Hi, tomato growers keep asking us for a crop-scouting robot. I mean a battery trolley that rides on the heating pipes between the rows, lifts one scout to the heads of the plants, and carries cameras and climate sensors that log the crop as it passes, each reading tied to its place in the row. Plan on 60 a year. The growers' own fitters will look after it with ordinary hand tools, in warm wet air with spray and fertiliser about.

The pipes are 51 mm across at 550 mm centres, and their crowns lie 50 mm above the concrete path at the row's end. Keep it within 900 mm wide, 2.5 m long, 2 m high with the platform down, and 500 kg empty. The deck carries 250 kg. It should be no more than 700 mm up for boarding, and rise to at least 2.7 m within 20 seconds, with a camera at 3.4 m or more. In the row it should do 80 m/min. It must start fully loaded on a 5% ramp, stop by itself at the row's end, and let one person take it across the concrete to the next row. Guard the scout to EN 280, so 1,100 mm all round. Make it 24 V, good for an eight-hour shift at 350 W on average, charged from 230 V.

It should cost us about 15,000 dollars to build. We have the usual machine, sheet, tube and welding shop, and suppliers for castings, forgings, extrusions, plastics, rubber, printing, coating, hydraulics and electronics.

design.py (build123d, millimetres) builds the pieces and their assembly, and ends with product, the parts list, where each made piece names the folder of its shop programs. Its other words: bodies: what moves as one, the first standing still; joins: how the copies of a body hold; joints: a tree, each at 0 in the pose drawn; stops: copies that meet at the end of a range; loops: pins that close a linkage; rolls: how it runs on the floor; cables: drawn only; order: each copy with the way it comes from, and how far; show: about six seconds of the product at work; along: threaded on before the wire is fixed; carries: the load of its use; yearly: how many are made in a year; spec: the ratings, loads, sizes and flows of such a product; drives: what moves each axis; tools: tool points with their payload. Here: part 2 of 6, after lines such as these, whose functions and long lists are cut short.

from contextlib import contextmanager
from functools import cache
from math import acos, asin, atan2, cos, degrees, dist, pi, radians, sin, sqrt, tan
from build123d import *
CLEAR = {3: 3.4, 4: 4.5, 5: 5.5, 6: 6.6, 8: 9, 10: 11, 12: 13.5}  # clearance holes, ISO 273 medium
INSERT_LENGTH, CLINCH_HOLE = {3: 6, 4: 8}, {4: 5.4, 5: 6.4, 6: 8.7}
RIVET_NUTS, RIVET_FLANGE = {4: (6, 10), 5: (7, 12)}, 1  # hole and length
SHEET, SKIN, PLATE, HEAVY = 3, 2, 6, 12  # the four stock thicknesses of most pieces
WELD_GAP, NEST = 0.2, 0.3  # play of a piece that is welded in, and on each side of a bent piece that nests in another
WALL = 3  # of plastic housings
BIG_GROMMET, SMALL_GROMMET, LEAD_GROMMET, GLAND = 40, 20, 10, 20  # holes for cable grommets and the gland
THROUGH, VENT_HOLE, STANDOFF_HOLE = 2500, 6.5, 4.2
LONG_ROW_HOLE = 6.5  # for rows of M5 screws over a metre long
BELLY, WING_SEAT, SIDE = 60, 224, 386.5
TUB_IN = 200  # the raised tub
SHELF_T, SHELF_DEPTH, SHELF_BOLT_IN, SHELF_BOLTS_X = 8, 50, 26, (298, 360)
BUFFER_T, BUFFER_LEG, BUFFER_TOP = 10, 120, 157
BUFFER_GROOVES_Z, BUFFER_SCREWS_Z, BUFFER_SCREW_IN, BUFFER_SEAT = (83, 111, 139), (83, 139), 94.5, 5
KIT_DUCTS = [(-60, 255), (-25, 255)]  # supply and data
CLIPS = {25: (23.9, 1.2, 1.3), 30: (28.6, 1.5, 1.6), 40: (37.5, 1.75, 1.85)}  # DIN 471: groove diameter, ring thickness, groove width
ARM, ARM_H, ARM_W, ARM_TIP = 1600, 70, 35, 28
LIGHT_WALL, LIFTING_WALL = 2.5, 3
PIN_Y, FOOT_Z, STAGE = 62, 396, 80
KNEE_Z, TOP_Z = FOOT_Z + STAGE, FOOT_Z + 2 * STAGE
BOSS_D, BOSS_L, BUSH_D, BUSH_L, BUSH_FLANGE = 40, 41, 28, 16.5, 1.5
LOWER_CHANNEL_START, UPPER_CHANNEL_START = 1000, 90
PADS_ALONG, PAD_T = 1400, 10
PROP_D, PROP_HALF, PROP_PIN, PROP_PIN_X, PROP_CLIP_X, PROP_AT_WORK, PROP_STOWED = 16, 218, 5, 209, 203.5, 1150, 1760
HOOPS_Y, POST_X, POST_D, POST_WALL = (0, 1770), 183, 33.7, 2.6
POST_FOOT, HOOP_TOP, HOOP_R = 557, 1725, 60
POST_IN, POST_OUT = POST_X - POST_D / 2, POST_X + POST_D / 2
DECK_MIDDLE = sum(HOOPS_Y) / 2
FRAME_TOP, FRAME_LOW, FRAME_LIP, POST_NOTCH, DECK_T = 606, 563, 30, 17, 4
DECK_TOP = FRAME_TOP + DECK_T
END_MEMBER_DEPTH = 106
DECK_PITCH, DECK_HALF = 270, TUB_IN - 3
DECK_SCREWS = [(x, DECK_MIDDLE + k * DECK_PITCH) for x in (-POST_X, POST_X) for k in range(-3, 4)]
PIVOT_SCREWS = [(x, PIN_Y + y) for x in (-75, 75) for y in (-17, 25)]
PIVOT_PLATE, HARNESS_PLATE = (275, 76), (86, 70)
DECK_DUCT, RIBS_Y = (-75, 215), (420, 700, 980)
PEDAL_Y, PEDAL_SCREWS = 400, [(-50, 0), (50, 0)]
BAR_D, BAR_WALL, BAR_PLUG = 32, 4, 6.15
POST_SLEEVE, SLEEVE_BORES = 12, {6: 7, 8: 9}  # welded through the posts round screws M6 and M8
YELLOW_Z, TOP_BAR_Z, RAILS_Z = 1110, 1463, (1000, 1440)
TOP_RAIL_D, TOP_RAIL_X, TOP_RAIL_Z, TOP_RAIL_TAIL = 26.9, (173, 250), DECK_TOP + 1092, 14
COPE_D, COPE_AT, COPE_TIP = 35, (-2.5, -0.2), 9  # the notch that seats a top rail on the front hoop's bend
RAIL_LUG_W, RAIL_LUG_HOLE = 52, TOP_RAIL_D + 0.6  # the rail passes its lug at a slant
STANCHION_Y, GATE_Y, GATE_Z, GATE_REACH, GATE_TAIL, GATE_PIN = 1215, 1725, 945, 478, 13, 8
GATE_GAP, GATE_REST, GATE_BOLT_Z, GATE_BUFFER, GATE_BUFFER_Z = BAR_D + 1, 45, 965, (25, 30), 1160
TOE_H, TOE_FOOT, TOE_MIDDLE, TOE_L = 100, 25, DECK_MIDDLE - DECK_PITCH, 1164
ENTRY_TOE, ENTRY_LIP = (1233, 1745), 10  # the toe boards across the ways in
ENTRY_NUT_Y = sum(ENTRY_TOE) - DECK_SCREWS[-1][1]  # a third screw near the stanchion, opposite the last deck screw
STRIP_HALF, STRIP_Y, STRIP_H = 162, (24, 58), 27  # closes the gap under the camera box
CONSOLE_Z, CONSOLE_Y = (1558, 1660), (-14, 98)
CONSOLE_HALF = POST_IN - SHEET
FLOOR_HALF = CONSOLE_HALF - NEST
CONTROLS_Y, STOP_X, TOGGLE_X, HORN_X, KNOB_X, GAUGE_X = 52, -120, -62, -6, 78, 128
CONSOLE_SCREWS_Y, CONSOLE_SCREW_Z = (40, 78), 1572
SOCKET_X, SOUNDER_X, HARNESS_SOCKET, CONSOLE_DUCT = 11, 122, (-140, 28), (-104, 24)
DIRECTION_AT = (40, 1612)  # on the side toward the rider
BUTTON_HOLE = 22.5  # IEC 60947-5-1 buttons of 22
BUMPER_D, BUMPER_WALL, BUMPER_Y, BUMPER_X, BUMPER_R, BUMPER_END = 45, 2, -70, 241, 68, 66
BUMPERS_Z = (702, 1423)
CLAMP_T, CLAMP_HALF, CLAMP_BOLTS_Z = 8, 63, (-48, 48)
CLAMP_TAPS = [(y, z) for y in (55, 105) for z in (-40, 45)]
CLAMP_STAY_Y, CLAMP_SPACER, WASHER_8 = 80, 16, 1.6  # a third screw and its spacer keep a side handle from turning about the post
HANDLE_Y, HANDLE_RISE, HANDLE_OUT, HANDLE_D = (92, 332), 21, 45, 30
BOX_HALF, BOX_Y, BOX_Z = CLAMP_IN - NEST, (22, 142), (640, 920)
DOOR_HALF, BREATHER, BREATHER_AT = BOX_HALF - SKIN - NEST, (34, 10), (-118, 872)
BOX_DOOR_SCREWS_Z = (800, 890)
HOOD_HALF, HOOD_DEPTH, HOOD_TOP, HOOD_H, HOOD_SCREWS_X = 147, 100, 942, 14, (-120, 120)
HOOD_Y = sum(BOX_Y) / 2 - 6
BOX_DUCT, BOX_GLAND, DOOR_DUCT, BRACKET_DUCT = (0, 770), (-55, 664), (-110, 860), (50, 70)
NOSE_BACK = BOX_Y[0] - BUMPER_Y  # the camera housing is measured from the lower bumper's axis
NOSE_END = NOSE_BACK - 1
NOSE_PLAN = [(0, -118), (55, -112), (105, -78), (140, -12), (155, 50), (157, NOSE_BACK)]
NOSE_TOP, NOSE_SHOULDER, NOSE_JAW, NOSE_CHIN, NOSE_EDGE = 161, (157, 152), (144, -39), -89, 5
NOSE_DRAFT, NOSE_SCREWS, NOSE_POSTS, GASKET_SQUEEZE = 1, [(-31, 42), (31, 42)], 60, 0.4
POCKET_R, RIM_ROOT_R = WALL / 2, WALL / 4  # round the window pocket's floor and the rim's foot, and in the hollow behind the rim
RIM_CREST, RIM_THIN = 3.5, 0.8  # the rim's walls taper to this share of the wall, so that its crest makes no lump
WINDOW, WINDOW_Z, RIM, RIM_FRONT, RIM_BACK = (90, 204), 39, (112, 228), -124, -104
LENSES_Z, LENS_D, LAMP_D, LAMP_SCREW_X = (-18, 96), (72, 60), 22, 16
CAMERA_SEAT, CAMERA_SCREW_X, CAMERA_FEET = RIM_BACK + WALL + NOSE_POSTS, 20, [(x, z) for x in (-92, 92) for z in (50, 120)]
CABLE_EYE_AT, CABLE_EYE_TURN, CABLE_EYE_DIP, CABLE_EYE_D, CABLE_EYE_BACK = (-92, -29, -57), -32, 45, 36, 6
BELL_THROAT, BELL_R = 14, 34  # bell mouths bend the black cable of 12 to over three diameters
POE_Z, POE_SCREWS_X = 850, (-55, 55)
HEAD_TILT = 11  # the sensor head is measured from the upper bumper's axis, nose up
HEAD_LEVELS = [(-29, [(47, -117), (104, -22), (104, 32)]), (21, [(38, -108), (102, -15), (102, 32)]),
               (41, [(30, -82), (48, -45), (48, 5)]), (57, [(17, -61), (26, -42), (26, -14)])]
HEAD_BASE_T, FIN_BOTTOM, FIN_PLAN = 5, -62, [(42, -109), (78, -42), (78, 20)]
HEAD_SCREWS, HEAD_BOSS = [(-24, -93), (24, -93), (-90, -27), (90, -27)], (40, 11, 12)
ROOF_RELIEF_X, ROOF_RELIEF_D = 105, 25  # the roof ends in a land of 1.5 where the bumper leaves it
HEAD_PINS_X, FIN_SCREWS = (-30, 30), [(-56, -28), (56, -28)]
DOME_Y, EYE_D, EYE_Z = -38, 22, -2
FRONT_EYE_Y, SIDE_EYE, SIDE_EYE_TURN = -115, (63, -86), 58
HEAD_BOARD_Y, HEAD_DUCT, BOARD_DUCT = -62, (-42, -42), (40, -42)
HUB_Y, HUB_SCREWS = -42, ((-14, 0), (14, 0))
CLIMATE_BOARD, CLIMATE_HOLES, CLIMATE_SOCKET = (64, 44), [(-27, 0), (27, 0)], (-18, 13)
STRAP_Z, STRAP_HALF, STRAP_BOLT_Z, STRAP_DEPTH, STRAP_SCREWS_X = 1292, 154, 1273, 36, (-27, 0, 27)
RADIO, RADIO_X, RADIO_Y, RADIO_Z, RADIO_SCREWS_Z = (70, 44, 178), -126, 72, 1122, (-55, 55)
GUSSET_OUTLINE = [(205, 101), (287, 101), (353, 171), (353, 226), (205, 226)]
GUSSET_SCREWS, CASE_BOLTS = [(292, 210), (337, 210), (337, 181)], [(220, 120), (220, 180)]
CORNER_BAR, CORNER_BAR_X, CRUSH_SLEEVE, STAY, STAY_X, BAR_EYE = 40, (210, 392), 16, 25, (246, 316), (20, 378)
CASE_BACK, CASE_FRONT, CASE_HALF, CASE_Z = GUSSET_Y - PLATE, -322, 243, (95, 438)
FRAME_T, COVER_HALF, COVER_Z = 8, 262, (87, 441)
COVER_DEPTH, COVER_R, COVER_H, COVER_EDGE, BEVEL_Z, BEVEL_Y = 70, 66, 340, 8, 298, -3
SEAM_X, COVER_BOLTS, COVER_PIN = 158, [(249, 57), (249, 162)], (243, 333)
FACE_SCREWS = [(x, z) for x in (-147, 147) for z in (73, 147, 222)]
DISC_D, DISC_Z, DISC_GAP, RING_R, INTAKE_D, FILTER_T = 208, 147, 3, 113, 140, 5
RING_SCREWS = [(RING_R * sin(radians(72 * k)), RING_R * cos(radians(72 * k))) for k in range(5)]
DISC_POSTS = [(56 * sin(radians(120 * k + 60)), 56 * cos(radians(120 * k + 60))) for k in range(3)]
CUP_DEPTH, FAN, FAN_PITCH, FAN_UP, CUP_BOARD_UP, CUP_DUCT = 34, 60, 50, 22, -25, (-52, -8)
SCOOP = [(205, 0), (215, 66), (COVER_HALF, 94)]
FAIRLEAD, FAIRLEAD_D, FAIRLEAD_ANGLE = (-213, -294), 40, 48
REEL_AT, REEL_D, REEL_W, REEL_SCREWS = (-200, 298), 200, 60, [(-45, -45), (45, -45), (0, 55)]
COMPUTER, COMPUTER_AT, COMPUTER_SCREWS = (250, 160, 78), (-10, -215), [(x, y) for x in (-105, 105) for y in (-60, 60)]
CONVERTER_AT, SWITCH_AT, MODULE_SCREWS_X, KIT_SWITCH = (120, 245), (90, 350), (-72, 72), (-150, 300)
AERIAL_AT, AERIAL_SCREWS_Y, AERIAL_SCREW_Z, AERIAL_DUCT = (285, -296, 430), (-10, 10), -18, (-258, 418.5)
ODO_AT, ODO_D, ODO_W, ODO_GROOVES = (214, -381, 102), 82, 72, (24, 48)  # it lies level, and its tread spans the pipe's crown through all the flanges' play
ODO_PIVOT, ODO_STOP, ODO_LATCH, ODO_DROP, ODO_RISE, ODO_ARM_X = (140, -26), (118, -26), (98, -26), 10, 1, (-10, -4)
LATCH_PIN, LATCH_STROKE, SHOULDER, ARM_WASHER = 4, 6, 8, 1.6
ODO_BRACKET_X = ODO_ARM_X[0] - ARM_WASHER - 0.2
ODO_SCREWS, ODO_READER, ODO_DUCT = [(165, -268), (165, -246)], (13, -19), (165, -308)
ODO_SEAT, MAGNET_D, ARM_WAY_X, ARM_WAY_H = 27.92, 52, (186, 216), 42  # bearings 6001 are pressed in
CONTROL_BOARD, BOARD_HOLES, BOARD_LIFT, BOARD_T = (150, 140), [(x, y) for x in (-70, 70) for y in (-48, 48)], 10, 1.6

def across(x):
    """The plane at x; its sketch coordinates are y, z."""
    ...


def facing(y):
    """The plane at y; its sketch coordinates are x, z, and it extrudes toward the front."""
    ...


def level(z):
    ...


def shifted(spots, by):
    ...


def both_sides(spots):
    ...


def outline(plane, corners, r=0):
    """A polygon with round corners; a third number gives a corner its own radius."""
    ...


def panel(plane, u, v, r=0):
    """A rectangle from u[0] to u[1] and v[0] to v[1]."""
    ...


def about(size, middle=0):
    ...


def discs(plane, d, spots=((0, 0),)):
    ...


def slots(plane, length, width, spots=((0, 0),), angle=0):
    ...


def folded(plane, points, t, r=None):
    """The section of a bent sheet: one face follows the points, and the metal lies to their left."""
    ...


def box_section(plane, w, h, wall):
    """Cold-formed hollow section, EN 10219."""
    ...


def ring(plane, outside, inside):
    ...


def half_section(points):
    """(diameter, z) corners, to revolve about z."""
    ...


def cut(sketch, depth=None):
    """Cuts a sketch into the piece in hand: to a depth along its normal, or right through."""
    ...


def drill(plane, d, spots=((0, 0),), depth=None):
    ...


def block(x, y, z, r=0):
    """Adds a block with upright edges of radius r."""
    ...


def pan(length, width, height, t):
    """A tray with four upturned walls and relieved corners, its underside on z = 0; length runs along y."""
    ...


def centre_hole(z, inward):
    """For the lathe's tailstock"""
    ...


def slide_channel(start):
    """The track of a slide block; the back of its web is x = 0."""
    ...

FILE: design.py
@cache
def make_service_prop():
    """Stowed behind the arms. With the lift up it is pushed through tub and channels from outside, and blocks both lower slide blocks"""
    with BuildPart() as prop:
        revolve(half_section([(0, -PROP_HALF), (PROP_D - 4, -PROP_HALF), (PROP_D, 2 - PROP_HALF), (PROP_D, PROP_HALF - 2), (PROP_D - 4, PROP_HALF), (0, PROP_HALF)]), Axis.Z)
        cut(ring(level(-PROP_CLIP_X), PROP_D + 2, 12), -1.35)  # for an E-clip DIN 6799 12
        drill(Plane.YZ, PROP_PIN + 0.2, [(0, PROP_PIN_X)])
    return prop.part


@cache
def make_rest_pad():
    """The folded arms lie on these"""
    with BuildPart() as pad:
        block(about(22), about(80), (0, PAD_T), 4)
    return pad.part


# ================================================================ platform and guard
SIDE_MEMBER_NUTS = [(x, y - DECK_MIDDLE) for x, y in DECK_SCREWS if x > 0]


@cache
def make_side_member():
    """Angle along one side of the platform; its web runs on past the posts."""
    half, x = DECK_MIDDLE, TUB_IN + SHEET
    with BuildPart() as member:
        extrude(folded(facing(0), [(x, FRAME_LOW), (x, FRAME_TOP), (x - FRAME_LIP, FRAME_TOP)], SHEET), amount=half - POST_NOTCH, both=True)
        extrude(panel(across(TUB_IN), about(2 * half + 16), (FRAME_LOW, FRAME_TOP - 2 * SHEET - 2), 2), amount=SHEET)
        drill(Plane.YZ, 38, both_sides([(half - PIN_Y, TOP_Z)]))  # the top pins go in through here
        drill(Plane.XY, CLINCH_HOLE[5], SIDE_MEMBER_NUTS)
        drill(Plane.XY, 12, [(POST_X, way * (STANCHION_Y - DECK_MIDDLE)) for way in (-1, 1)])  # room for the head of a stanchion's screw
        drill(Plane.XY, CLEAR[5], [(POST_X, way * (ENTRY_NUT_Y - DECK_MIDDLE)) for way in (-1, 1)])
    return member.part


@cache
def make_end_member():
    """Angle across one end of the platform; the hoop stands at y = 0."""
    y, half, lip = -POST_NOTCH - SHEET, POST_X - POST_NOTCH, TUB_IN + SHEET - FRAME_LIP
    with BuildPart() as member:
        extrude(folded(Plane.YZ, [(END_MEMBER_DEPTH, FRAME_TOP), (y, FRAME_TOP), (y, FRAME_LOW)], SHEET), amount=half, both=True)
        extrude(panel(facing(y + SHEET), about(2 * POST_X + 16), (FRAME_LOW, FRAME_TOP - 2 * SHEET - 2), 2), amount=SHEET)
        block(about(2 * lip), (POST_NOTCH, END_MEMBER_DEPTH), (FRAME_TOP - SHEET, FRAME_TOP))
        drill(Plane.XY, CLEAR[8], PIVOT_SCREWS)
    return member.part


@cache
def make_upper_channel():
    """Track of the upper slide blocks, and the platform's main beam"""
    with BuildPart() as channel:
        slide_channel(UPPER_CHANNEL_START)
    return channel.part


@cache
def make_deck_rib():
    """Flat under the deck, from side member to side member"""
    with BuildPart() as rib:
        lip = TUB_IN + SHEET - FRAME_LIP - 0.5
        right = [(TUB_IN, -20), (TUB_IN, -2 * SHEET - 2), (TUB_IN - 5, -SHEET), (lip, -SHEET), (lip, 0)]
        extrude(outline(Plane.XZ, right + [(-x, z) for x, z in right[::-1]]), amount=PLATE / 2, both=True)
    return rib.part


SPINE_Y = (RIBS_Y[-1] + PLATE / 2, HOOPS_Y[1] - END_MEMBER_DEPTH)


@cache
def make_deck_spine():
    """Carries the deck where the arms slide"""
    with BuildPart() as spine:
        extrude(panel(Plane.YZ, SPINE_Y, (-30, 0), 1), amount=PLATE / 2, both=True)
    return spine.part


@cache
def make_deck():
    """Non-slip deck."""
    with BuildPart() as deck:
        block(about(2 * DECK_HALF), (POST_NOTCH + 2, HOOPS_Y[1] - POST_NOTCH - 2), (0, DECK_T), 6)
        drill(Plane.XY, LONG_ROW_HOLE, DECK_SCREWS)
        drill(Plane.XY, CLEAR[6], both_sides([(POST_X, STANCHION_Y)]))
        drill(Plane.XY, CLEAR[5], both_sides([(POST_X, ENTRY_NUT_Y)]))
        drill(Plane.XY, CLEAR[5], shifted(PEDAL_SCREWS, (0, PEDAL_Y)))
        drill(Plane.XY, CLEAR[8], PIVOT_SCREWS)
        drill(Plane.XY, BIG_GROMMET, [DECK_DUCT])
    return deck.part


TOE_SCREWS = [(x, y) for x, y in DECK_SCREWS if y < STANCHION_Y]


@cache
def make_toe_board():
    """Along the deck's edge from the front post to the stanchion"""
    with BuildPart() as board:
        extrude(folded(facing(0), [(DECK_HALF - TOE_FOOT, 0), (DECK_HALF, 0), (DECK_HALF, TOE_H)], SKIN), amount=TOE_L / 2, both=True)
        fillet(board.edges().filter_by(Axis.X).group_by(Axis.Z)[-1], 15)
        drill(Plane.XY, LONG_ROW_HOLE, [(x, y - TOE_MIDDLE) for x, y in TOE_SCREWS if x > 0])
    return board.part


ENTRY_SCREWS = [spot for spot in DECK_SCREWS if spot not in TOE_SCREWS]


@cache
def make_entry_toe_board():
    """Across a way in, from the stanchion to the rear post; its upper edge is folded over for the foot, and its holes fit either side"""
    middle, half = sum(ENTRY_TOE) / 2, (ENTRY_TOE[1] - ENTRY_TOE[0]) / 2
    with BuildPart() as board:
        extrude(folded(facing(0), [(DECK_HALF - TOE_FOOT, 0), (DECK_HALF, 0), (DECK_HALF, TOE_H), (DECK_HALF - ENTRY_LIP, TOE_H)], SKIN), amount=half, both=True)
        drill(Plane.XY, LONG_ROW_HOLE, [(x, way * (y - middle)) for x, y in ENTRY_SCREWS if x > 0 for way in (-1, 1)])
    return board.part


@cache
def make_rear_toe_board():
    """Stands on the rear end member, between the posts"""
    with BuildPart() as board:
        extrude(panel(Plane.XZ, about(2 * POST_IN), (FRAME_TOP, DECK_TOP + TOE_H)), amount=SKIN / 2, both=True)
    return board.part


STRIP_SCREWS = [(x, y) for x, y in PIVOT_SCREWS if y < PIN_Y]


@cache
def make_toe_strip():
    """Under the camera box, whose lower vents draw their air from behind it; two of the pivot screws hold it"""
    with BuildPart() as strip:
        extrude(folded(Plane.YZ, [(STRIP_Y[0], STRIP_H), (STRIP_Y[0], 0), (STRIP_Y[1], 0)], SKIN), amount=STRIP_HALF, both=True)
        drill(Plane.XY, CLEAR[8], STRIP_SCREWS)
    return strip.part


@cache
def make_pivot_plate():
    """Joins the two pivot blocks, and bolts under the platform"""
    with BuildPart() as plate:
        block(about(PIVOT_PLATE[0]), about(PIVOT_PLATE[1], 3), (0, HEAVY), 3)
        drill(Plane.XY, 8, shifted(PIVOT_SCREWS, (0, -PIN_Y)))
    return plate.part


@cache
def make_pivot_block():
    """A stub of arm tube that holds the platform's bushes."""
    with BuildPart() as stub:
        extrude(box_section(facing(0), ARM_W, ARM_H, LIFTING_WALL), amount=ARM_TIP + 2, both=True)
        drill(Plane.YZ, BOSS_D)
    return stub.part


@cache
def make_harness_plate():
    """Hangs between the pivot blocks, and shields the harness's loop behind it."""
    with BuildPart() as plate:
        extrude(panel(Plane.XZ, about(HARNESS_PLATE[0]), (-HARNESS_PLATE[1], 0), 3), amount=PLATE / 2, both=True)
        cut(slots(Plane.XZ, 14, 6, [(x, -15) for x in (-12, 12)], 90))
    return plate.part


HOOP_SLEEVES_Z = (RAILS_Z, (GATE_BUFFER_Z, RAILS_Z[1]))


def hoop(heights):
    """An end hoop with the holes that both have."""
    with BuildLine() as path:
        FilletPolyline((-POST_X, 0, POST_FOOT), (-POST_X, 0, HOOP_TOP), (POST_X, 0, HOOP_TOP), (POST_X, 0, POST_FOOT), radius=HOOP_R)
    sweep(ring(Plane((-POST_X, 0, POST_FOOT)), POST_D, POST_D - 2 * POST_WALL), path.line)
    drill(Plane.YZ, POST_SLEEVE + WELD_GAP, [(0, YELLOW_Z)])
    drill(Plane.XZ, POST_SLEEVE + WELD_GAP, both_sides([(POST_X, z) for z in heights]))


@cache
def make_front_hoop():
    with BuildPart() as tube:
        hoop(HOOP_SLEEVES_Z[0])
        drill(Plane.YZ, POST_SLEEVE + WELD_GAP, [(0, z + e) for z in BUMPERS_Z for e in CLAMP_BOLTS_Z])
        extrude(discs(Plane.YZ, RIVET_NUTS[5][0], [(0, STRAP_BOLT_Z)]), amount=POST_X, both=True, mode=Mode.SUBTRACT)
        drill(facing(0), RIVET_NUTS[5][0], [(-POST_X, RADIO_Z + z) for z in RADIO_SCREWS_Z], -POST_D)
    return tube.part


@cache
def make_rear_hoop():
    with BuildPart() as tube:
        hoop(HOOP_SLEEVES_Z[1])
        drill(Plane.YZ, POST_SLEEVE + WELD_GAP, [(0, TOP_BAR_Z)])
    return tube.part


def post_sleeve(d):
    """Takes a screw's clamping force through a post"""
    extrude(ring(Plane.XY, POST_SLEEVE, SLEEVE_BORES[d]), amount=POST_D / 2, both=True)


@cache
def make_rail_sleeve():
    with BuildPart() as sleeve:
        post_sleeve(6)
    return sleeve.part


@cache
def make_clamp_sleeve():
    with BuildPart() as sleeve:
        post_sleeve(8)
    return sleeve.part


def bar_tube(length):
    extrude(ring(Plane.XY, BAR_D, BAR_D - 2 * BAR_WALL), amount=length / 2, both=True)


CROSS_BAR, HAND_RAIL = 2 * (POST_IN - BAR_PLUG), HOOPS_Y[1] - POST_D - 2 * BAR_PLUG
KNEE_SPAN, STANCHION_SPAN = (POST_D / 2, STANCHION_Y - BAR_D / 2), (DECK_TOP, RAILS_Z[1] - BAR_D / 2)
KNEE_RAIL, STANCHION = (end - start - 2 * BAR_PLUG for start, end in (KNEE_SPAN, STANCHION_SPAN))


@cache
def make_cross_bar():
    with BuildPart() as bar:
        bar_tube(CROSS_BAR)
    return bar.part


@cache
def make_hand_rail():
    """1 kN between post and stanchion makes 136 MPa."""
    with BuildPart() as rail:
        bar_tube(HAND_RAIL)
        drill(Plane.XZ, CLEAR[6], [(0, STANCHION_Y - DECK_MIDDLE)])
    return rail.part


HOOP_BEND = (POST_X - HOOP_R, HOOP_TOP - HOOP_R)
TOP_RAIL_SPAN = (COPE_TIP, round(dist(*zip(TOP_RAIL_X, HOOPS_Y))) + TOP_RAIL_TAIL)
RAIL_LUG_REACH = dist(HOOP_BEND, (TOP_RAIL_X[1], TOP_RAIL_Z))


@cache
def make_top_rail():
    """MIG welded all round to the front hoop, which crosses it at z = 0, and into its lug"""
    start, end = TOP_RAIL_SPAN
    with BuildPart() as rail:
        extrude(ring(level(start), TOP_RAIL_D, TOP_RAIL_D - 2 * POST_WALL), amount=end - start)
        drill(Plane.XZ, COPE_D, [COPE_AT])
    return rail.part


@cache
def make_rail_lug():
    """MIG welded on both faces to the outside of the rear hoop's bend, whose centre is the origin"""
    with BuildPart() as lug:
        extrude(slots(Plane.XZ, RAIL_LUG_REACH + RAIL_LUG_W, RAIL_LUG_W, [(RAIL_LUG_REACH / 2, 0)]), amount=PLATE / 2, both=True)
        drill(Plane.XZ, 2 * (HOOP_R + WELD_GAP) + POST_D)
        drill(Plane.XZ, RAIL_LUG_HOLE, [(RAIL_LUG_REACH, 0)])
    return lug.part


@cache
def make_knee_rail():
    with BuildPart() as rail:
        bar_tube(KNEE_RAIL)
    return rail.part


@cache
def make_stanchion():
    """Props the hand rail, and ends the knee rail at the way in."""
    with BuildPart() as post:
        bar_tube(STANCHION)
        drill(Plane.XZ, CLEAR[6], [(0, z - sum(STANCHION_SPAN) / 2) for z in (RAILS_Z[0], GATE_BOLT_Z)])
    return post.part


@cache
def make_drop_bar():
    """Shuts the way in; its pivot is the origin"""
    with BuildPart() as bar:
        extrude(ring(level(-GATE_TAIL), BAR_D, BAR_D - 2 * BAR_WALL), amount=GATE_TAIL + GATE_REACH)
        drill(Plane.YZ, GATE_PIN + 0.2)
    return bar.part


def gate_channel(web, reach, heights):
    """A U round the drop bar, from its web's inner face at y = web out to y = reach."""
    x = GATE_GAP / 2 if reach > web else -GATE_GAP / 2
    extrude(folded(level(heights[0]), [(x, reach), (x, web), (-x, web), (-x, reach)], SHEET), amount=heights[1] - heights[0])
    fillet(edges().filter_by(Axis.X).group_by(Axis.Y)[-1 if reach > web else 0], 10)


@cache
def make_gate_fork():
    """Welded on a rear post; the drop bar's pivot is the origin"""
    with BuildPart() as fork:
        gate_channel(HOOPS_Y[1] - POST_D / 2 - SHEET - GATE_Y, -14, about(36))
        drill(Plane.YZ, GATE_PIN + 0.2)
    return fork.part


GATE_REST_Z = -(BAR_D + GATE_PIN) / 2


@cache
def make_gate_cradle():
    """On a stanchion, whose axis is the origin; the drop bar falls between its cheeks on to a pin"""
    with BuildPart() as cradle:
        gate_channel(BAR_D / 2 + SHEET, GATE_REST + 12, (GATE_REST_Z - 13, RAILS_Z[0] - GATE_Z + 12))
        drill(Plane.YZ, GATE_PIN + 0.2, [(GATE_REST, GATE_REST_Z)])
        drill(Plane.XZ, CLEAR[6], [(0, z - GATE_Z) for z in (RAILS_Z[0], GATE_BOLT_Z)])
    return cradle.part


@cache
def make_console_shell():
    """Its top is z = 0."""
    (y0, y1), h = CONSOLE_Y, CONSOLE_Z[1] - CONSOLE_Z[0]
    with BuildPart() as shell:
        extrude(folded(Plane.YZ, [(y1, -h), (y1, 0), (y0, 0), (y0, -h)], SKIN, 4), amount=CONSOLE_HALF, both=True)
        drill(Plane.XY, BUTTON_HOLE, [(x, CONTROLS_Y) for x in (STOP_X, TOGGLE_X, HORN_X, KNOB_X, GAUGE_X)])
        drill(facing(y1), BUTTON_HOLE, [(DIRECTION_AT[0], DIRECTION_AT[1] - CONSOLE_Z[1])], SKIN)
    return shell.part


@cache
def make_console_end():
    h = CONSOLE_Z[1] - CONSOLE_Z[0]
    with BuildPart() as end:
        extrude(outline(Plane.YZ, [(CONSOLE_Y[0], -h, 1), (CONSOLE_Y[1], -h, 1), (CONSOLE_Y[1], 0, 6), (CONSOLE_Y[0], 0, 6)]), amount=SHEET / 2, both=True)
        drill(Plane.YZ, CLEAR[4], [(y, CONSOLE_SCREW_Z - CONSOLE_Z[1]) for y in CONSOLE_SCREWS_Y])
    return end.part


@cache
def make_console_floor():
    y0, y1 = CONSOLE_Y[0] + SKIN + 0.5, CONSOLE_Y[1] - SKIN - 0.5
    with BuildPart() as floor:
        extrude(folded(facing(y1), [(-FLOOR_HALF, 24), (-FLOOR_HALF, 0), (FLOOR_HALF, 0), (FLOOR_HALF, 24)], SKIN), amount=y1 - y0)
        drill(Plane.YZ, CLINCH_HOLE[4], [(y, CONSOLE_SCREW_Z - CONSOLE_Z[0]) for y in CONSOLE_SCREWS_Y])
        drill(Plane.XY, BUTTON_HOLE, [(SOCKET_X, CONTROLS_Y), (SOUNDER_X, CONTROLS_Y), HARNESS_SOCKET])
        drill(Plane.XY, SMALL_GROMMET, [CONSOLE_DUCT])
    return floor.part


@cache
def make_name_plate():
    with BuildPart() as plate:
        extrude(panel(Plane.XZ, about(2 * CONSOLE_HALF - 4), about(88), 2), amount=1)
    return plate.part


@cache
def make_rear_panel():
    """Back rest between the rear posts."""
    h = CONSOLE_Z[1] - CONSOLE_Z[0]
    with BuildPart() as rest:
        extrude(folded(Plane.YZ, [(22, 0), (-1, 0), (-1, -h), (22, -h)], SKIN), amount=POST_IN, both=True)
    return rest.part


# ================================================================ scouting kit on the platform
def bumper():
    """The grey U round the front posts; its long run lies along x through the origin."""
    back = BUMPER_END - BUMPER_Y
    with BuildLine() as path:
        FilletPolyline((-BUMPER_X, back, 0), (-BUMPER_X, 0, 0), (BUMPER_X, 0, 0), (BUMPER_X, back, 0), radius=BUMPER_R)
    sweep(ring(Plane((-BUMPER_X, back, 0), z_dir=(0, -1, 0)), BUMPER_D, BUMPER_D - 2 * BUMPER_WALL), path.line)


@cache
def make_lower_bumper():
    with BuildPart() as tube:
        bumper()
    return tube.part


HEAD_PLANE = Plane(Rot(-HEAD_TILT, 0, 0))


@cache
def make_upper_bumper():
    with BuildPart() as tube:
        bumper()
        drill(HEAD_PLANE, RIVET_NUTS[4][0], [(x, 0) for x in HEAD_PINS_X], -BUMPER_D)  # for the sensor head
    return tube.part


@cache
def make_inner_clamp():
    """Welded to a bumper and bolted inside a post, which is the origin."""
    with BuildPart() as clamp:
        extrude(outline(Plane.YZ, [(BUMPER_Y + 4, -30, 1), (-18, -CLAMP_HALF, 8), (122, -CLAMP_HALF, 8), (122, CLAMP_HALF, 8), (-18, CLAMP_HALF, 8), (BUMPER_Y + 4, 30, 1)]), amount=CLAMP_T / 2, both=True)
        drill(Plane.YZ, BUMPER_D + WELD_GAP, [(BUMPER_Y, 0)])
        cut(panel(Plane.YZ, (-14, 100), about(48), 14))
        drill(Plane.YZ, 8, [(y, z) for y in (0, CLAMP_STAY_Y) for z in CLAMP_BOLTS_Z])
        drill(Plane.YZ, 6, CLAMP_TAPS)
    return clamp.part


@cache
def make_outer_clamp():
    """Bolted outside a post; it carries a side handle."""
    y1, (low, high) = HANDLE_Y[1] + 20, about(40, HANDLE_RISE)
    with BuildPart() as clamp:
        extrude(outline(Plane.YZ, [(-16, -CLAMP_HALF), (20, -CLAMP_HALF), (110, low), (y1, low), (y1, high), (140, high), (CLAMP_STAY_Y + 20, CLAMP_HALF), (-16, CLAMP_HALF)], 10), amount=CLAMP_T / 2, both=True)
        drill(Plane.YZ, CLEAR[8], [(0, z) for z in CLAMP_BOLTS_Z] + [(CLAMP_STAY_Y, CLAMP_BOLTS_Z[1])] + [(y, HANDLE_RISE) for y in HANDLE_Y])
    return clamp.part


@cache
def make_clamp_spacer():
    """As long as the post is thick"""
    with BuildPart() as spacer:
        extrude(ring(Plane.XY, CLAMP_SPACER, CLEAR[8]), amount=POST_D / 2, both=True)
    return spacer.part


BOX_MIDDLE, BOX_H, BOX_DEPTH = sum(BOX_Z) / 2, BOX_Z[1] - BOX_Z[0], BOX_Y[1] - BOX_Y[0]


def on_box_wall(spots, base=0):
    """x and height above base, as x and y on the camera box, which is drawn lying on its front wall."""
    return [(x, BOX_MIDDLE - base - z) for x, z in spots]


@cache
def make_camera_box():
    """Grey box behind the camera housing, open to the rear."""
    with BuildPart() as box:
        pan(BOX_H, 2 * BOX_HALF, BOX_DEPTH, SKIN)
        drill(Plane.XY, CLEAR[4], on_box_wall([(x, POE_Z) for x in POE_SCREWS_X]))
        drill(Plane.XY, CLEAR[5], on_box_wall(CAMERA_FEET, BUMPERS_Z[0]))
        drill(Plane.XY, BIG_GROMMET, on_box_wall([BOX_DUCT]))
        drill(Plane.XY, GLAND + 0.5, on_box_wall([BOX_GLAND]))
        cut(panel(Plane.XY.shift_origin((*on_box_wall([BREATHER_AT])[0], 0)), about(BREATHER[0]), about(BREATHER[1]), 2))
        drill(Plane.YZ, CLEAR[6], [(BOX_MIDDLE - BUMPERS_Z[0] - z, y - BOX_Y[0]) for y, z in CLAMP_TAPS])
        drill(Plane.YZ, CLEAR[4], [(BOX_MIDDLE - z, BOX_DEPTH - 10) for z in BOX_DOOR_SCREWS_Z])
        top = facing(-BOX_H / 2 + SKIN)
        drill(top, CLEAR[4], [(x, HOOD_Y - BOX_Y[0]) for x in HOOD_SCREWS_X], SKIN)
        cut(slots(top, 56, 10, [(x, HOOD_Y - BOX_Y[0]) for x in range(-90, 91, 20)], 90), SKIN)  # vents under the hood
        cut(slots(facing(BOX_H / 2), 56, 6, [(x, BOX_DEPTH / 2) for x in range(-60, 61, 20)], 90), SKIN)
    return box.part

@cache
def make_box_door():
    """Rear door of the camera box; its outer face is y = 0"""
    x = DOOR_HALF
    with BuildPart() as door:
        extrude(folded(level(BOX_Z[0] + SKIN + 3), [(x, -20), (x, 0), (-x, 0), (-x, -20)], SKIN), amount=BOX_H - 2 * SKIN - 6)
        drill(Plane.YZ, CLINCH_HOLE[4], [(-10, z) for z in BOX_DOOR_SCREWS_Z])
        drill(Plane.XZ, BIG_GROMMET, [DOOR_DUCT])
    return door.part


@cache
def make_vent_hood():
    """Rain hood over the camera box's vents, drawn on its back."""
    with BuildPart() as hood:
        pan(HOOD_DEPTH, 2 * HOOD_HALF, HOOD_H, SKIN)
        drill(Plane.XY, CLEAR[4], [(x, 0) for x in HOOD_SCREWS_X])
    return hood.part


HOOD_GAP = HOOD_TOP - SKIN - BOX_Z[1]


@cache
def make_vent_filter():
    with BuildPart() as foam:
        block(about(2 * HOOD_HALF - 12), about(HOOD_DEPTH - 12), (0, HOOD_GAP), 4)
        cut(slots(Plane.XY, 68, 8, [(1.25 * x, 0) for x in HOOD_SCREWS_X]))  # slips over the spacers
    return foam.part


def nose_face(y, inset):
    """The housing's outline from the front."""
    (sx, sz), (jx, jz) = NOSE_SHOULDER, NOSE_JAW
    side = [(sx + 4 - inset, sz - inset), (sx + 4 - inset, 30), (jx + 3 - inset, -24), (jx + 1 - inset, jz + inset / 2)]
    with BuildSketch(facing(y)) as face:
        with BuildLine():
            Polyline(*side)
            Polyline(*[(-x, z) for x, z in side])
            ThreePointArc(side[0], (0, NOSE_TOP - inset), (-side[0][0], side[0][1]))
            ThreePointArc(side[-1], (0, NOSE_CHIN + inset), (-side[-1][0], side[-1][1]))
        make_face()
    return face.sketch


def window(y, size, grow=0):
    return slots(facing(y), size[1] + 2 * grow, size[0] + 2 * grow, [(0, WINDOW_Z)], 90)


@cache
def nose_body(inset):
    """The camera housing as a solid with its rim and window pocket, smaller all round by inset."""
    mirrored = [(-x, y) for x, y in NOSE_PLAN[:0:-1]] + NOSE_PLAN
    skin = Edge.make_spline(mirrored)
    inward = lambda k: skin @ k + (skin % k).rotate(Axis.Z, 90) * inset
    plan = [inward(k / 16) for k in range(17)] if inset else [Vector(p) for p in mirrored]
    ends = [Vector(p.X, NOSE_BACK + inset) for p in (plan[-1], plan[0])]
    lean = tan(radians(NOSE_DRAFT))
    with BuildPart() as body:
        with BuildSketch(level(NOSE_CHIN - 10)):
            with BuildLine():
                Spline(*plan)
                Polyline(plan[-1], *(ends if inset else []), plan[0])
            make_face()
        extrude(amount=NOSE_TOP - NOSE_CHIN + 20)
        loft([nose_face(y, inset - (y - RIM_BACK / 3) * lean) for y in (RIM_FRONT, NOSE_BACK + 10)], ruled=True, mode=Mode.INTERSECT)
        for end in (0, -1):  # the chin, then the brow
            fillet([edge for edge in body.faces().sort_by(Axis.Z)[end].edges() if edge.center().Y < NOSE_BACK - WALL], NOSE_EDGE - inset)
        loft([window(RIM_BACK, RIM, 0.5 - inset), window(RIM_BACK - 9 + inset / 3, RIM, -inset), window(RIM_FRONT + inset, WINDOW, 5 - inset / 3)], ruled=True)
        loft([window(RIM_FRONT - 1, WINDOW, RIM_THIN * inset + 0.4), window(RIM_BACK + inset, WINDOW, inset - 0.4)], ruled=True, mode=Mode.SUBTRACT)
        fillet(body.faces().filter_by(Plane.XZ).sort_by(Axis.Y)[1].edges(), POCKET_R + inset)
        if inset:
            split(bisect_by=facing(RIM_FRONT + RIM_CREST), keep=Keep.BOTTOM)
            fillet(body.faces().sort_by(Axis.Y)[0].edges(), RIM_ROOT_R)
        fillet(body.faces().sort_by(SortBy.AREA)[-1].inner_wires()[0].edges(), POCKET_R + inset / 2)  # the rim's foot
    return body.part


LENS_HOLES = [(z, d + 2) for z, d in zip((*LENSES_Z, WINDOW_Z), (*LENS_D, LAMP_D))]
CABLE_EYE = Plane(Pos(CABLE_EYE_AT) * Rot(0, 0, CABLE_EYE_TURN) * Rot(180 - CABLE_EYE_DIP, 0, 0))


def bumper_notch():
    """Its edges lean 3 degrees."""
    r = BUMPER_D / 2 + 0.5
    return outline(Plane.YZ, [(-r, -r + 0.3, r - 0.8), (NOSE_BACK + 8, -r - 6.5), (NOSE_BACK + 8, r + 6.5), (-r, r - 0.3, r - 0.8)])


@cache
def moulded_housing():
    """Rain shield of the cameras, as it leaves the mould; the notches slip over the bumper, and it drains at its lower edge."""
    with BuildPart() as nose:
        add(nose_body(0))
        add(nose_body(WALL), mode=Mode.SUBTRACT)
        split(bisect_by=facing(NOSE_END))
        for z, d in LENS_HOLES:
            drill(Plane.XZ, d, [(0, z)])
        drill(Plane.XZ, CLEAR[4], NOSE_SCREWS)
        cut(bumper_notch())
    return nose.part


@cache
def make_camera_housing():
    with BuildPart() as nose:
        add(moulded_housing())
        drill(CABLE_EYE.offset(-CABLE_EYE_BACK - SKIN), CABLE_EYE_D, depth=50)
    return nose.part


def bell_mouth(angle):
    """(diameter, z) corners from a throat at z = 0 out to the mouth, where a cable may leave at this angle."""
    reach = BELL_R * tan(radians(angle / 2))
    return [(BELL_THROAT, reach, BELL_R), (BELL_THROAT + 2 * (reach + 1) * sin(radians(angle)), reach + (reach + 1) * cos(radians(angle)))]


@cache
def make_cable_eye():
    """Leads the black cable into the camera housing at every height of the lift; its saddle lies against the wall and takes the reel's pull"""
    bell, back, d = bell_mouth(42), -CABLE_EYE_BACK - SKIN, CABLE_EYE_D - 0.4
    inside = Location(CABLE_EYE).inverse() * nose_body(WALL + 0.1)
    with BuildPart() as eye:
        extrude(ring(level(back), d + 2 * WALL + 2, d - 1), amount=45)
        add(inside, mode=Mode.INTERSECT)
        revolve(half_section([(BELL_THROAT + 6, back), (BELL_THROAT, -3, 8), *bell, (d, bell[-1][1]), (d, back)]), Axis.Z)
    return eye.part


@cache
def make_window_gasket():
    """Rubber behind the pane; it grips both lenses and the lamp"""
    with BuildPart() as gasket:
        extrude(window(0, WINDOW, -0.5 - POCKET_R), amount=SKIN)
        for z, d in LENS_HOLES:
            drill(Plane.XZ, d - 2.6, [(0, z)])
        drill(Plane.XZ, CLEAR[4], NOSE_SCREWS)
    return gasket.part


@cache
def make_camera_window():
    """Black pane in the housing's pocket; the lenses look through it."""
    with BuildPart() as pane:
        extrude(window(0, WINDOW, -0.8), amount=SHEET)
        for z, d in LENS_HOLES:
            drill(Plane.XZ, d, [(0, z)])
        drill(Plane.XZ, CLEAR[4], NOSE_SCREWS)
    return pane.part


@cache
def make_camera_bracket():
    """Bridges the bumper from the camera box and carries both cameras"""
    foot, leg, back = 104, 76, NOSE_BACK
    with BuildPart() as bracket:
        extrude(folded(level(32), [(foot, back), (leg - SKIN, back), (leg - SKIN, CAMERA_SEAT + SKIN), (SKIN - leg, CAMERA_SEAT + SKIN), (SKIN - leg, back), (-foot, back)], SKIN), amount=104)
        extrude(panel(facing(CAMERA_SEAT + SKIN), about(90), (-52, 40), 8), amount=SKIN)
        drill(facing(CAMERA_SEAT + SKIN), CLEAR[4], [(x, z) for x in (-CAMERA_SCREW_X, CAMERA_SCREW_X) for z in LENSES_Z] + both_sides([(LAMP_SCREW_X, WINDOW_Z)]) + NOSE_SCREWS, SKIN)
        drill(facing(CAMERA_SEAT + SKIN), SMALL_GROMMET, [BRACKET_DUCT], SKIN)
        drill(facing(back), CLEAR[5], CAMERA_FEET, SKIN)
    return bracket.part


def head_outline(z, corners, inset=0.0):
    (x0, y0), (x1, y1), (x2, y2) = corners
    right = [(x0 - 0.6 * inset, y0 + inset), (x1 - inset, y1 + 0.3 * inset), (x2 - inset, y2 - inset)]
    return outline(level(z), right + [(-x, y) for x, y in right[::-1]], max(8 - inset, 2))


def eye_planes():
    """The seats of the head's three cameras, looking out."""
    turn = radians(SIDE_EYE_TURN)
    return [Plane((0, FRONT_EYE_Y, EYE_Z), (1, 0, 0), (0, -1, 0))] + [
        Plane((side * SIDE_EYE[0], SIDE_EYE[1], EYE_Z + 3), (0, 0, 1), (side * sin(turn), -cos(turn), 0)) for side in (-1, 1)]


@cache
def make_head_shell():
    low, top, (length, width, high) = HEAD_LEVELS[0][0], HEAD_LEVELS[-1][0], HEAD_BOSS
    reach = (length - width) / 2
    with BuildPart() as room:
        loft([head_outline(z - (WALL if k else 0), corners, WALL) for k, (z, corners) in enumerate(HEAD_LEVELS)], ruled=True)
        for x, y in HEAD_SCREWS:  # bosses for inserts run into the nearest wall
            middle, angle = ((x, y - reach), 90) if abs(x) < 50 else ((x + reach * x / abs(x), y), 0)
            cut(slots(level(low), length, width, [middle], angle), high)
    with BuildPart() as shell:
        loft([head_outline(z, corners) for z, corners in HEAD_LEVELS], ruled=True)
        add(room.part, mode=Mode.SUBTRACT)
        front, *sides = eye_planes()
        with BuildSketch(front):
            Ellipse(23, 15.5)
        extrude(amount=-9)
        for plane in sides:
            extrude(discs(plane, 31), amount=-9)
        for plane in (front, *sides):
            drill(plane.offset(2), EYE_D + 0.2, depth=-14)
        drill(level(low), 5, HEAD_SCREWS, INSERT_LENGTH[4] + 2)
        drill(level(top), 20.2, [(0, DOME_Y)], -2 * WALL)
        cut(slots(Plane.YZ, 120, BUMPER_D + 0.6, [(0, BUMPER_D / 2 + 0.3 - 60)], 90))
        drill(Plane.XY, ROOF_RELIEF_D, both_sides([(ROOF_RELIEF_X, 0)]))
    return shell.part


@cache
def make_head_base():
    """Green floor of the head; its fins shade the climate board and let the air through."""
    top, corners = HEAD_LEVELS[0]
    under = top - HEAD_BASE_T
    (x0, y0), (x1, y1), (x2, y2) = FIN_PLAN
    with BuildPart() as base:
        extrude(head_outline(under, corners, -0.5), amount=HEAD_BASE_T)
        block(about(2 * HEAD_PINS_X[1] + 20), about(20), (top, -BUMPER_D / 2 + 3))
        drill(Plane.YZ, BUMPER_D)
        drill(level(-BUMPER_D / 2 - RIVET_FLANGE), 10, [(x, 0) for x in HEAD_PINS_X], 5)  # seats of the rivet nuts
        with BuildSketch(level(under)):
            with Locations(*[(x, y0 + 6) for x in range(-x0 + 2, x0, 8)]):
                Rectangle(3, 12)
            with Locations(*both_sides([(x0 + (x1 - x0) * k / 6, y0 + (y1 - y0) * k / 6 + 8) for k in range(1, 7)])):
                Rectangle(3, 16)
            with Locations(*both_sides([(x1 - 5, y) for y in range(y1 + 26, y2, 9)])):
                Rectangle(13, 3)
            with Locations((0, y2)):
                Rectangle(2 * x2 + 3, 3)
            with Locations(*FIN_SCREWS):
                Circle(6)
        extrude(amount=FIN_BOTTOM - under)
        board = shifted(CLIMATE_HOLES, (0, HEAD_BOARD_Y))
        extrude(discs(level(under), 9, board), amount=-5)
        drill(level(under - 5), 4, board, INSERT_LENGTH[3] + 2)
        drill(level(FIN_BOTTOM), 5, FIN_SCREWS, INSERT_LENGTH[4] + 4)
        drill(Plane.XY, CLEAR[4], HEAD_SCREWS + [(x, 0) for x in HEAD_PINS_X])
        drill(Plane.XY, CLEAR[3], shifted(HUB_SCREWS, (0, HUB_Y)))
        drill(Plane.XY, 16, [HEAD_DUCT])
        drill(Plane.XY, 7, [BOARD_DUCT])
    return base.part


@cache
def make_intake_plate():
    """Grey plate under the fins."""
    with BuildPart() as plate:
        extrude(head_outline(0, [(40, -100), (70, -42), (70, 22)]), amount=-SKIN)
        drill(Plane.XY, CLEAR[4], FIN_SCREWS)
        drill(Plane.XY, SMALL_GROMMET, [HEAD_DUCT])
    return plate.part


@cache
def make_lens_bezel():
    with BuildPart() as bezel:
        with BuildSketch():
            Ellipse(21, 14)
            Circle(EYE_D / 2 + 0.1, mode=Mode.SUBTRACT)
        extrude(amount=SKIN)
    return bezel.part


@cache
def make_cable_strap():
    """Bridge between the front posts; harness and pedal lead are tied to its left leg. Its top is z = 0."""
    with BuildPart() as strap:
        extrude(folded(facing(0), [(STRAP_HALF, -34), (STRAP_HALF, 0), (-STRAP_HALF, 0), (-STRAP_HALF, -34)], SHEET), amount=STRAP_DEPTH / 2, both=True)
        drill(Plane.YZ, CLEAR[5], [(0, STRAP_BOLT_Z - STRAP_Z)])
        drill(Plane.XY, CLINCH_HOLE[4], [(x, 0) for x in STRAP_SCREWS_X])
    return strap.part


@cache
def make_radio_bracket():
    """Angle behind the left post, which is the origin"""
    x, y = RADIO_X - RADIO[0] / 2 + POST_X, POST_D / 2 + RIVET_FLANGE
    with BuildPart() as bracket:
        extrude(folded(Plane.XY, [(-12, y), (x, y), (x, RADIO_Y + 16)], SKIN), amount=70, both=True)
        drill(Plane.XZ, CLEAR[5], [(0, z) for z in RADIO_SCREWS_Z])
        drill(Plane.YZ, CLEAR[5], [(RADIO_Y, z) for z in RADIO_SCREWS_Z])
    return bracket.part


@cache
def make_climate_board():
    """Temperature, humidity and CO2"""
    with BuildPart() as board:
        block(about(CLIMATE_BOARD[0]), about(CLIMATE_BOARD[1]), (0, BOARD_T), 3)
        drill(Plane.XY, 3.2, CLIMATE_HOLES)
    return board.part


# ================================================================ front enclosure
@cache
def make_gusset():
    """Carries the enclosure on the front plate."""
    with BuildPart() as gusset:
        extrude(outline(Plane.XZ, GUSSET_OUTLINE, 5), amount=PLATE / 2, both=True)
        drill(Plane.XZ, CLEAR[6], GUSSET_SCREWS)
        drill(Plane.XZ, CLEAR[5], [(SIDE - BUFFER_SCREW_IN, BUFFER_SCREWS_Z[1])])
        drill(Plane.XZ, 6, CASE_BOLTS)
    return gusset.part


@cache
def make_gusset_pad():
    """Packs a gusset out past the buffer"""
    with BuildPart() as pad:
        extrude(panel(Plane.XZ, (225, 351), (BUFFER_TOP + 9, WING_SEAT), 5), amount=BUFFER_T / 2, both=True)
        drill(Plane.XZ, CLEAR[6] + 3.4, GUSSET_SCREWS)
        cut(panel(Plane.XZ, (215, 240), (BUFFER_TOP, 195), 5))
    return pad.part


@cache
def make_corner_bar():
    """Grey bar on a front corner of the chassis."""
    x0, x1 = CORNER_BAR_X
    with BuildPart() as bar:
        extrude(box_section(across(x0), CORNER_BAR, CORNER_BAR, SKIN), amount=x1 - x0)
        drill(Plane.XY, CRUSH_SLEEVE + WELD_GAP, [(x, 0) for x in SHELF_BOLTS_X])
        drill(Plane.XZ, BAR_EYE[0], [(BAR_EYE[1], 0)])
    return bar.part


@cache
def make_crush_sleeve():
    """Takes a screw's clamping force through a corner bar"""
    with BuildPart() as sleeve:
        extrude(ring(Plane.XY, CRUSH_SLEEVE, CLEAR[8]), amount=CORNER_BAR / 2, both=True)
    return sleeve.part


@cache
def make_bar_cheek():
    """Rubbing plate on the outer end of a corner bar."""
    with BuildPart() as cheek:
        extrude(panel(Plane.YZ, about(CORNER_BAR + 16), about(CORNER_BAR - 2), 4), amount=SHEET / 2, both=True)
    return cheek.part


@cache
def make_corner_stay():
    """Short bar on the front of a corner bar; it fends knocks off the enclosure's rear corner."""
    with BuildPart() as stay:
        extrude(box_section(Plane.YZ, STAY, STAY, SKIN), amount=(STAY_X[1] - STAY_X[0]) / 2, both=True)
    return stay.part


AERIAL_NUTS = [(AERIAL_AT[1] + y, AERIAL_AT[2] + AERIAL_SCREW_Z) for y in AERIAL_SCREWS_Y]
MODULE_NUTS = [(at[0] + x, at[1]) for at in (CONVERTER_AT, SWITCH_AT) for x in MODULE_SCREWS_X]


@cache
def make_case_wrap():
    """Top and sides of the enclosure."""
    z0, z1 = CASE_Z
    with BuildPart() as wrap:
        extrude(folded(facing(CASE_BACK), [(CASE_HALF, z0), (CASE_HALF, z1), (-CASE_HALF, z1), (-CASE_HALF, z0)], SHEET), amount=CASE_BACK - CASE_FRONT)
        drill(Plane.XY, FAIRLEAD_D + 0.4, [FAIRLEAD])
        drill(across(0), CLEAR[6], shifted(REEL_SCREWS, REEL_AT), -THROUGH)
        drill(across(0), CLINCH_HOLE[4], AERIAL_NUTS, THROUGH)
        drill(across(0), BUTTON_HOLE, [KIT_SWITCH], THROUGH)
        drill(across(0), LEAD_GROMMET, [AERIAL_DUCT], THROUGH)
    return wrap.part


FAIRLEAD_SEAT = bell_mouth(FAIRLEAD_ANGLE)[-1][1] - SKIN


@cache
def make_fairlead():
    """Bell mouth sunk in the enclosure's top; it is bedded in sealant against drips, and a circlip holds it."""
    (groove, _, width), d, under = CLIPS[FAIRLEAD_D], FAIRLEAD_D, FAIRLEAD_SEAT - SHEET - 0.3
    with BuildPart() as bush:
        revolve(half_section([(BELL_THROAT + 6, -8), (BELL_THROAT, -3, 8), *bell_mouth(FAIRLEAD_ANGLE), (d + 4, FAIRLEAD_SEAT + SKIN), (d + 4, FAIRLEAD_SEAT), (d, FAIRLEAD_SEAT),
                              (d, under), (groove, under), (groove, under - width), (d, under - width), (d, under - 6), (BELL_THROAT + 12, -8)]), Axis.Z)
    return bush.part


@cache
def make_case_tray():
    """Floor and rear wall of the enclosure"""
    z0, z1 = CASE_Z
    with BuildPart() as tray:
        extrude(folded(Plane.YZ, [(CASE_FRONT, z0), (CASE_BACK, z0), (CASE_BACK, z1 - SHEET)], SHEET), amount=CASE_HALF - SHEET, both=True)
        fillet(tray.edges().filter_by(Axis.Y).group_by(Axis.Z)[-1], SHEET)
        drill(Plane.XZ, CLEAR[6], both_sides(CASE_BOLTS))
        drill(Plane.XZ, CLINCH_HOLE[4], MODULE_NUTS)
        drill(Plane.XZ, SMALL_GROMMET, KIT_DUCTS)
        drill(Plane.XY, CLEAR[5], shifted(COMPUTER_SCREWS, COMPUTER_AT) + ODO_SCREWS)
        drill(Plane.XY, LEAD_GROMMET, [ODO_DUCT])
        cut(slots(Plane.XY, 70, 8, [(-190, y) for y in range(-280, -119, 16)]))  # air outlet
    return tray.part


@cache
def make_case_frame():
    """Front flange of the enclosure; the cover screws to it."""
    height, sill, x, step = COVER_Z[1] - COVER_Z[0], CASE_Z[0] + SHEET - COVER_Z[0], CASE_HALF - 7, ARM_WAY_X[0] - 6
    with BuildPart() as frame:
        extrude(panel(Plane.XZ, about(2 * COVER_HALF), (0, height), 4), amount=-FRAME_T)
        cut(outline(Plane.XZ, [(-x, sill), (step, sill), (step, ARM_WAY_H + 6), (x, ARM_WAY_H + 6), (x, height - 32), (-x, height - 32)], 8))
        drill(Plane.XZ, 5, both_sides(COVER_BOLTS))
        drill(Plane.XZ, 4, both_sides([COVER_PIN]))
        drill(Plane.XZ, 10, shifted(CASE_BOLTS[:1], (0, -COVER_Z[0])))  # for the driver
    return frame.part


def corner_body(inset):
    """The right corner of the cover as a solid; with inset, the room in it, which is open to the middle and the back."""
    reach, slope = 10 * bool(inset), (COVER_H - BEVEL_Z) / (COVER_DEPTH + BEVEL_Y)
    front, x0, x1, drop = inset - COVER_DEPTH, SEAM_X + 0.3 - reach, COVER_HALF - inset, inset * sqrt(1 + slope**2)
    bevel = lambda y: (y, BEVEL_Z - drop + (y + COVER_DEPTH) * slope)
    with BuildPart() as body:
        extrude(outline(Plane.XY, [(x0, 30), (x0, front), (x1, front, COVER_R - inset), (x1, 30)]), amount=COVER_H + 40)
        extrude(outline(Plane.YZ, [(40, inset), bevel(40), bevel(-COVER_DEPTH - 10), (-COVER_DEPTH - 10, inset)]), amount=COVER_HALF + 10, mode=Mode.INTERSECT)
        fillet([edge for face in body.faces().sort_by(Axis.Z)[::len(body.faces()) - 1] for edge in face.edges() if edge.center().X > x0 + 1 and edge.center().Y < 29], COVER_EDGE - inset)
        extrude(panel(Plane.YZ, (-COVER_DEPTH - 10, reach), (-10, COVER_H - inset)), amount=COVER_HALF + 10, mode=Mode.INTERSECT)
    return body.part


def scoop(grow, back):
    """The pocket for the measuring wheel, seen from the front."""
    (x0, z0), (x1, z1), (x2, z2) = SCOOP
    with BuildSketch(facing(back)) as pocket:
        with BuildLine():
            ThreePointArc((x0 - grow, z0 - 5), (x1 - grow, z1 + grow / 3), (x2 + 5, z2 + grow))
            Polyline((x2 + 5, z2 + grow), (x2 + 5, z0 - 5), (x0 - grow, z0 - 5))
        make_face()
    return pocket.sketch


@cache
def cover_corner(scooped):
    inner = -COVER_DEPTH + SKIN
    with BuildPart() as corner:
        add(corner_body(0))
        add(corner_body(WALL), mode=Mode.SUBTRACT)
        extrude(discs(Plane.XZ, 23, COVER_BOLTS), amount=COVER_DEPTH)
        extrude(discs(Plane.XZ, 14, [COVER_PIN]), amount=COVER_DEPTH)
        if scooped:
            extrude(scoop(WALL, 0), amount=COVER_DEPTH)
            block((ARM_WAY_X[0] - WALL, ARM_WAY_X[1] + WALL), (-COVER_DEPTH, 0), (0, ARM_WAY_H + WALL))
        add(corner_body(0), mode=Mode.INTERSECT)
        block((SEAM_X - 19, SEAM_X + 8), (inner, inner + 11), (50, BEVEL_Z - 50))  # lap behind the face panel
        drill(facing(inner), 5, [s for s in FACE_SCREWS if s[0] > 0], -INSERT_LENGTH[4] - 1)
        drill(facing(-PLATE), 18, COVER_BOLTS, COVER_DEPTH)
        drill(Plane.XZ, CLEAR[5], COVER_BOLTS)
        drill(facing(-10), 8.2, [COVER_PIN], COVER_DEPTH)
        drill(Plane.XZ, CLEAR[4], [COVER_PIN])
        if scooped:
            cut(scoop(0, -PLATE), COVER_DEPTH)
            cut(panel(Plane.XY, ARM_WAY_X, (WALL - COVER_DEPTH + 0.5, 1)), ARM_WAY_H)  # way for the wheel's arm
    return corner.part


@cache
def make_right_corner():
    return cover_corner(True)


@cache
def make_left_corner():
    with BuildPart() as corner:
        add(mirror(cover_corner(False), Plane.YZ, mode=Mode.PRIVATE))
    return corner.part


@cache
def make_face_panel():
    """Middle of the cover, with the bevel along its top."""
    with BuildPart() as face:
        extrude(folded(Plane.YZ, [(BEVEL_Y, COVER_H), (-COVER_DEPTH, BEVEL_Z), (-COVER_DEPTH, 0), (-1, 0)], SKIN, COVER_EDGE - SKIN), amount=SEAM_X, both=True)
        drill(Plane.XZ, CLEAR[4], FACE_SCREWS + shifted(RING_SCREWS, (0, DISC_Z)))
        drill(Plane.XZ, INTAKE_D, [(0, DISC_Z)])  # behind the disc
    return face.part


@cache
def make_intake_cup():
    """Room of the lower climate board behind the disc; z runs to the front, from the panel's inner face"""
    fan = [(x, FAN_UP + y) for x in about(FAN_PITCH) for y in about(FAN_PITCH)]
    board = shifted(CLIMATE_HOLES, (0, CUP_BOARD_UP))
    with BuildPart() as cup:
        revolve(half_section([(0, -CUP_DEPTH), (INTAKE_D + 2 * WALL, -CUP_DEPTH, 4), (INTAKE_D + 2 * WALL, -WALL, 3), (2 * RING_R + 16, -WALL), (2 * RING_R + 16, 0),
                              (INTAKE_D, 0), (INTAKE_D, WALL - CUP_DEPTH, 1), (0, WALL - CUP_DEPTH)]), Axis.Z)
        extrude(discs(Plane.XY, 12, RING_SCREWS), amount=-11)
        drill(Plane.XY, 5, RING_SCREWS, -INSERT_LENGTH[4] - 1)
        floor = level(WALL - CUP_DEPTH)
        extrude(discs(floor, 9, board + fan[1::2]), amount=6)
        drill(floor.offset(6), 4, board, -INSERT_LENGTH[3] - 1)
        drill(level(-CUP_DEPTH), 4, fan[1::2], INSERT_LENGTH[3] + 1)
        drill(Plane.XY, FAN - 6, [(0, FAN_UP)])
        drill(Plane.XY, CLEAR[4], DISC_POSTS)
        drill(Plane.XY, 9, [CUP_DUCT])
    return cup.part


@cache
def make_green_disc():
    """Rain shield over the intake; the air enters behind its rim. z = 0 is its back."""
    post = DISC_GAP + SKIN + CUP_DEPTH - WALL
    with BuildPart() as disc:
        revolve(half_section([(0, 0), (DISC_D, 0), (DISC_D, WALL + 1, 2), (0, WALL + 1)]), Axis.Z)
        extrude(discs(Plane.XY, 13, DISC_POSTS), amount=-post)
        drill(level(-post), 5, DISC_POSTS, INSERT_LENGTH[4] + 4)
    return disc.part


@cache
def make_intake_filter():
    """Open-cell foam on the disc's posts; it keeps spray and dust from the fan"""
    with BuildPart() as foam:
        rod(Plane.XY, INTAKE_D + 0.5, FILTER_T)
        drill(Plane.XY, 12.5, DISC_POSTS)
    return foam.part


@cache
def make_aerial_bracket():
    """Black tab at the enclosure's upper right; the aerial stands at the origin."""
    x = CASE_HALF - AERIAL_AT[0]
    with BuildPart() as bracket:
        extrude(folded(facing(0), [(24, 0), (x, 0), (x, -28)], SHEET), amount=19, both=True)
        drill(Plane.XY, 6.5)
        drill(Plane.YZ, CLEAR[4], [(y, AERIAL_SCREW_Z) for y in AERIAL_SCREWS_Y])
    return bracket.part


@cache
def make_measuring_wheel():
    """Orange drum that rides on the right pipe and counts the distance along the row."""
    skin = [(ODO_D - 4, 0), (ODO_D, 2)]
    for z in ODO_GROOVES:
        skin += [(ODO_D, z - 1), (ODO_D - 3, z - 1), (ODO_D - 3, z + 1), (ODO_D, z + 1)]
    skin += [(ODO_D, ODO_W - 2), (ODO_D - 4, ODO_W)]
    bore = [(29, ODO_W), (ODO_SEAT, ODO_W - 0.5), (ODO_SEAT, ODO_W - 14), (22, ODO_W - 14), (22, 11), (ODO_SEAT, 11), (ODO_SEAT, 3.5), (29, 3), (MAGNET_D, 3), (MAGNET_D, 0)]
    with BuildPart() as wheel:
        revolve(half_section(skin + bore), Axis.Z)
    return wheel.part


@cache
def make_wheel_axle():
    """Stub axle of the measuring wheel, with a groove for an E-clip DIN 6799 9"""
    back, clip = ODO_ARM_X[1], ODO_W - 6 + 0.2
    with BuildPart() as axle:
        revolve(half_section([(0, back), (16, back), (17, back + 0.5), (17, 3), (12, 3), (12, clip), (9, clip), (9, clip + 1.15), (12, clip + 1.15), (12, clip + 3.5), (11, clip + 4), (0, clip + 4)]), Axis.Z)
        revolve(half_section([(0, back), (6, back), (6, back + 13), (5, back + 13), (5, back + 17), (0, back + 18.5)]), Axis.Z, mode=Mode.SUBTRACT)
        centre_hole(clip + 4, -1)
    return axle.part


@cache
def make_wheel_arm():
    """Leading arm of the measuring wheel, whose axis is the origin. It is latched up; let go, its weight presses the wheel on the pipe."""
    (py, pz), reach = ODO_PIVOT, ODO_PIVOT[0] - ODO_STOP[0]
    fall, rise = (reach * sin(radians(angle)) for angle in (ODO_DROP, ODO_RISE))
    bow = reach * (1 - cos(radians(ODO_DROP))) / 2
    with BuildPart() as arm:
        extrude(outline(across(ODO_ARM_X[0]), [(-11, 11, 10), (-11, pz - 9, 16), (70, pz - 9, 20), (85, pz - 16, 8), (py + 13, pz - 16, 10), (py + 13, pz + 12, 10),
                                               (85, pz + 12, 8), (70, pz + 8, 20), (28, pz + 8, 8), (14, 11, 10)]), amount=PLATE)
        drill(Plane.YZ, CLEAR[6])
        drill(Plane.YZ, SHOULDER + 0.05, [ODO_PIVOT])
        cut(slots(Plane.YZ, SHOULDER + fall + rise, SHOULDER + 1, [(ODO_STOP[0] + bow, ODO_STOP[1] + (fall - rise) / 2)], 90))
        drill(Plane.YZ, LATCH_PIN + 0.4, [ODO_LATCH])
        drill(Plane.YZ, CLEAR[3], [ODO_READER])
    return arm.part


ODO_PLACE = Pos(ODO_AT)


@cache
def make_arm_bracket():
    """Under the enclosure's floor, which is z = 0; it ends level with the belly"""
    x = ODO_AT[0] + ODO_BRACKET_X
    with BuildPart() as bracket:
        extrude(folded(facing(ODO_AT[1] + ODO_PIVOT[0] + 14), [(x, BELLY - CASE_Z[0]), (x, 0), (ODO_SCREWS[0][0] - 12, 0)], PLATE), amount=68)
        drill(Plane.XY, 5, ODO_SCREWS)
        drill(across(x), 6, shifted([ODO_PIVOT, ODO_STOP, ODO_LATCH], (ODO_AT[1], ODO_AT[2] - CASE_Z[0])), -PLATE)
    return bracket.part
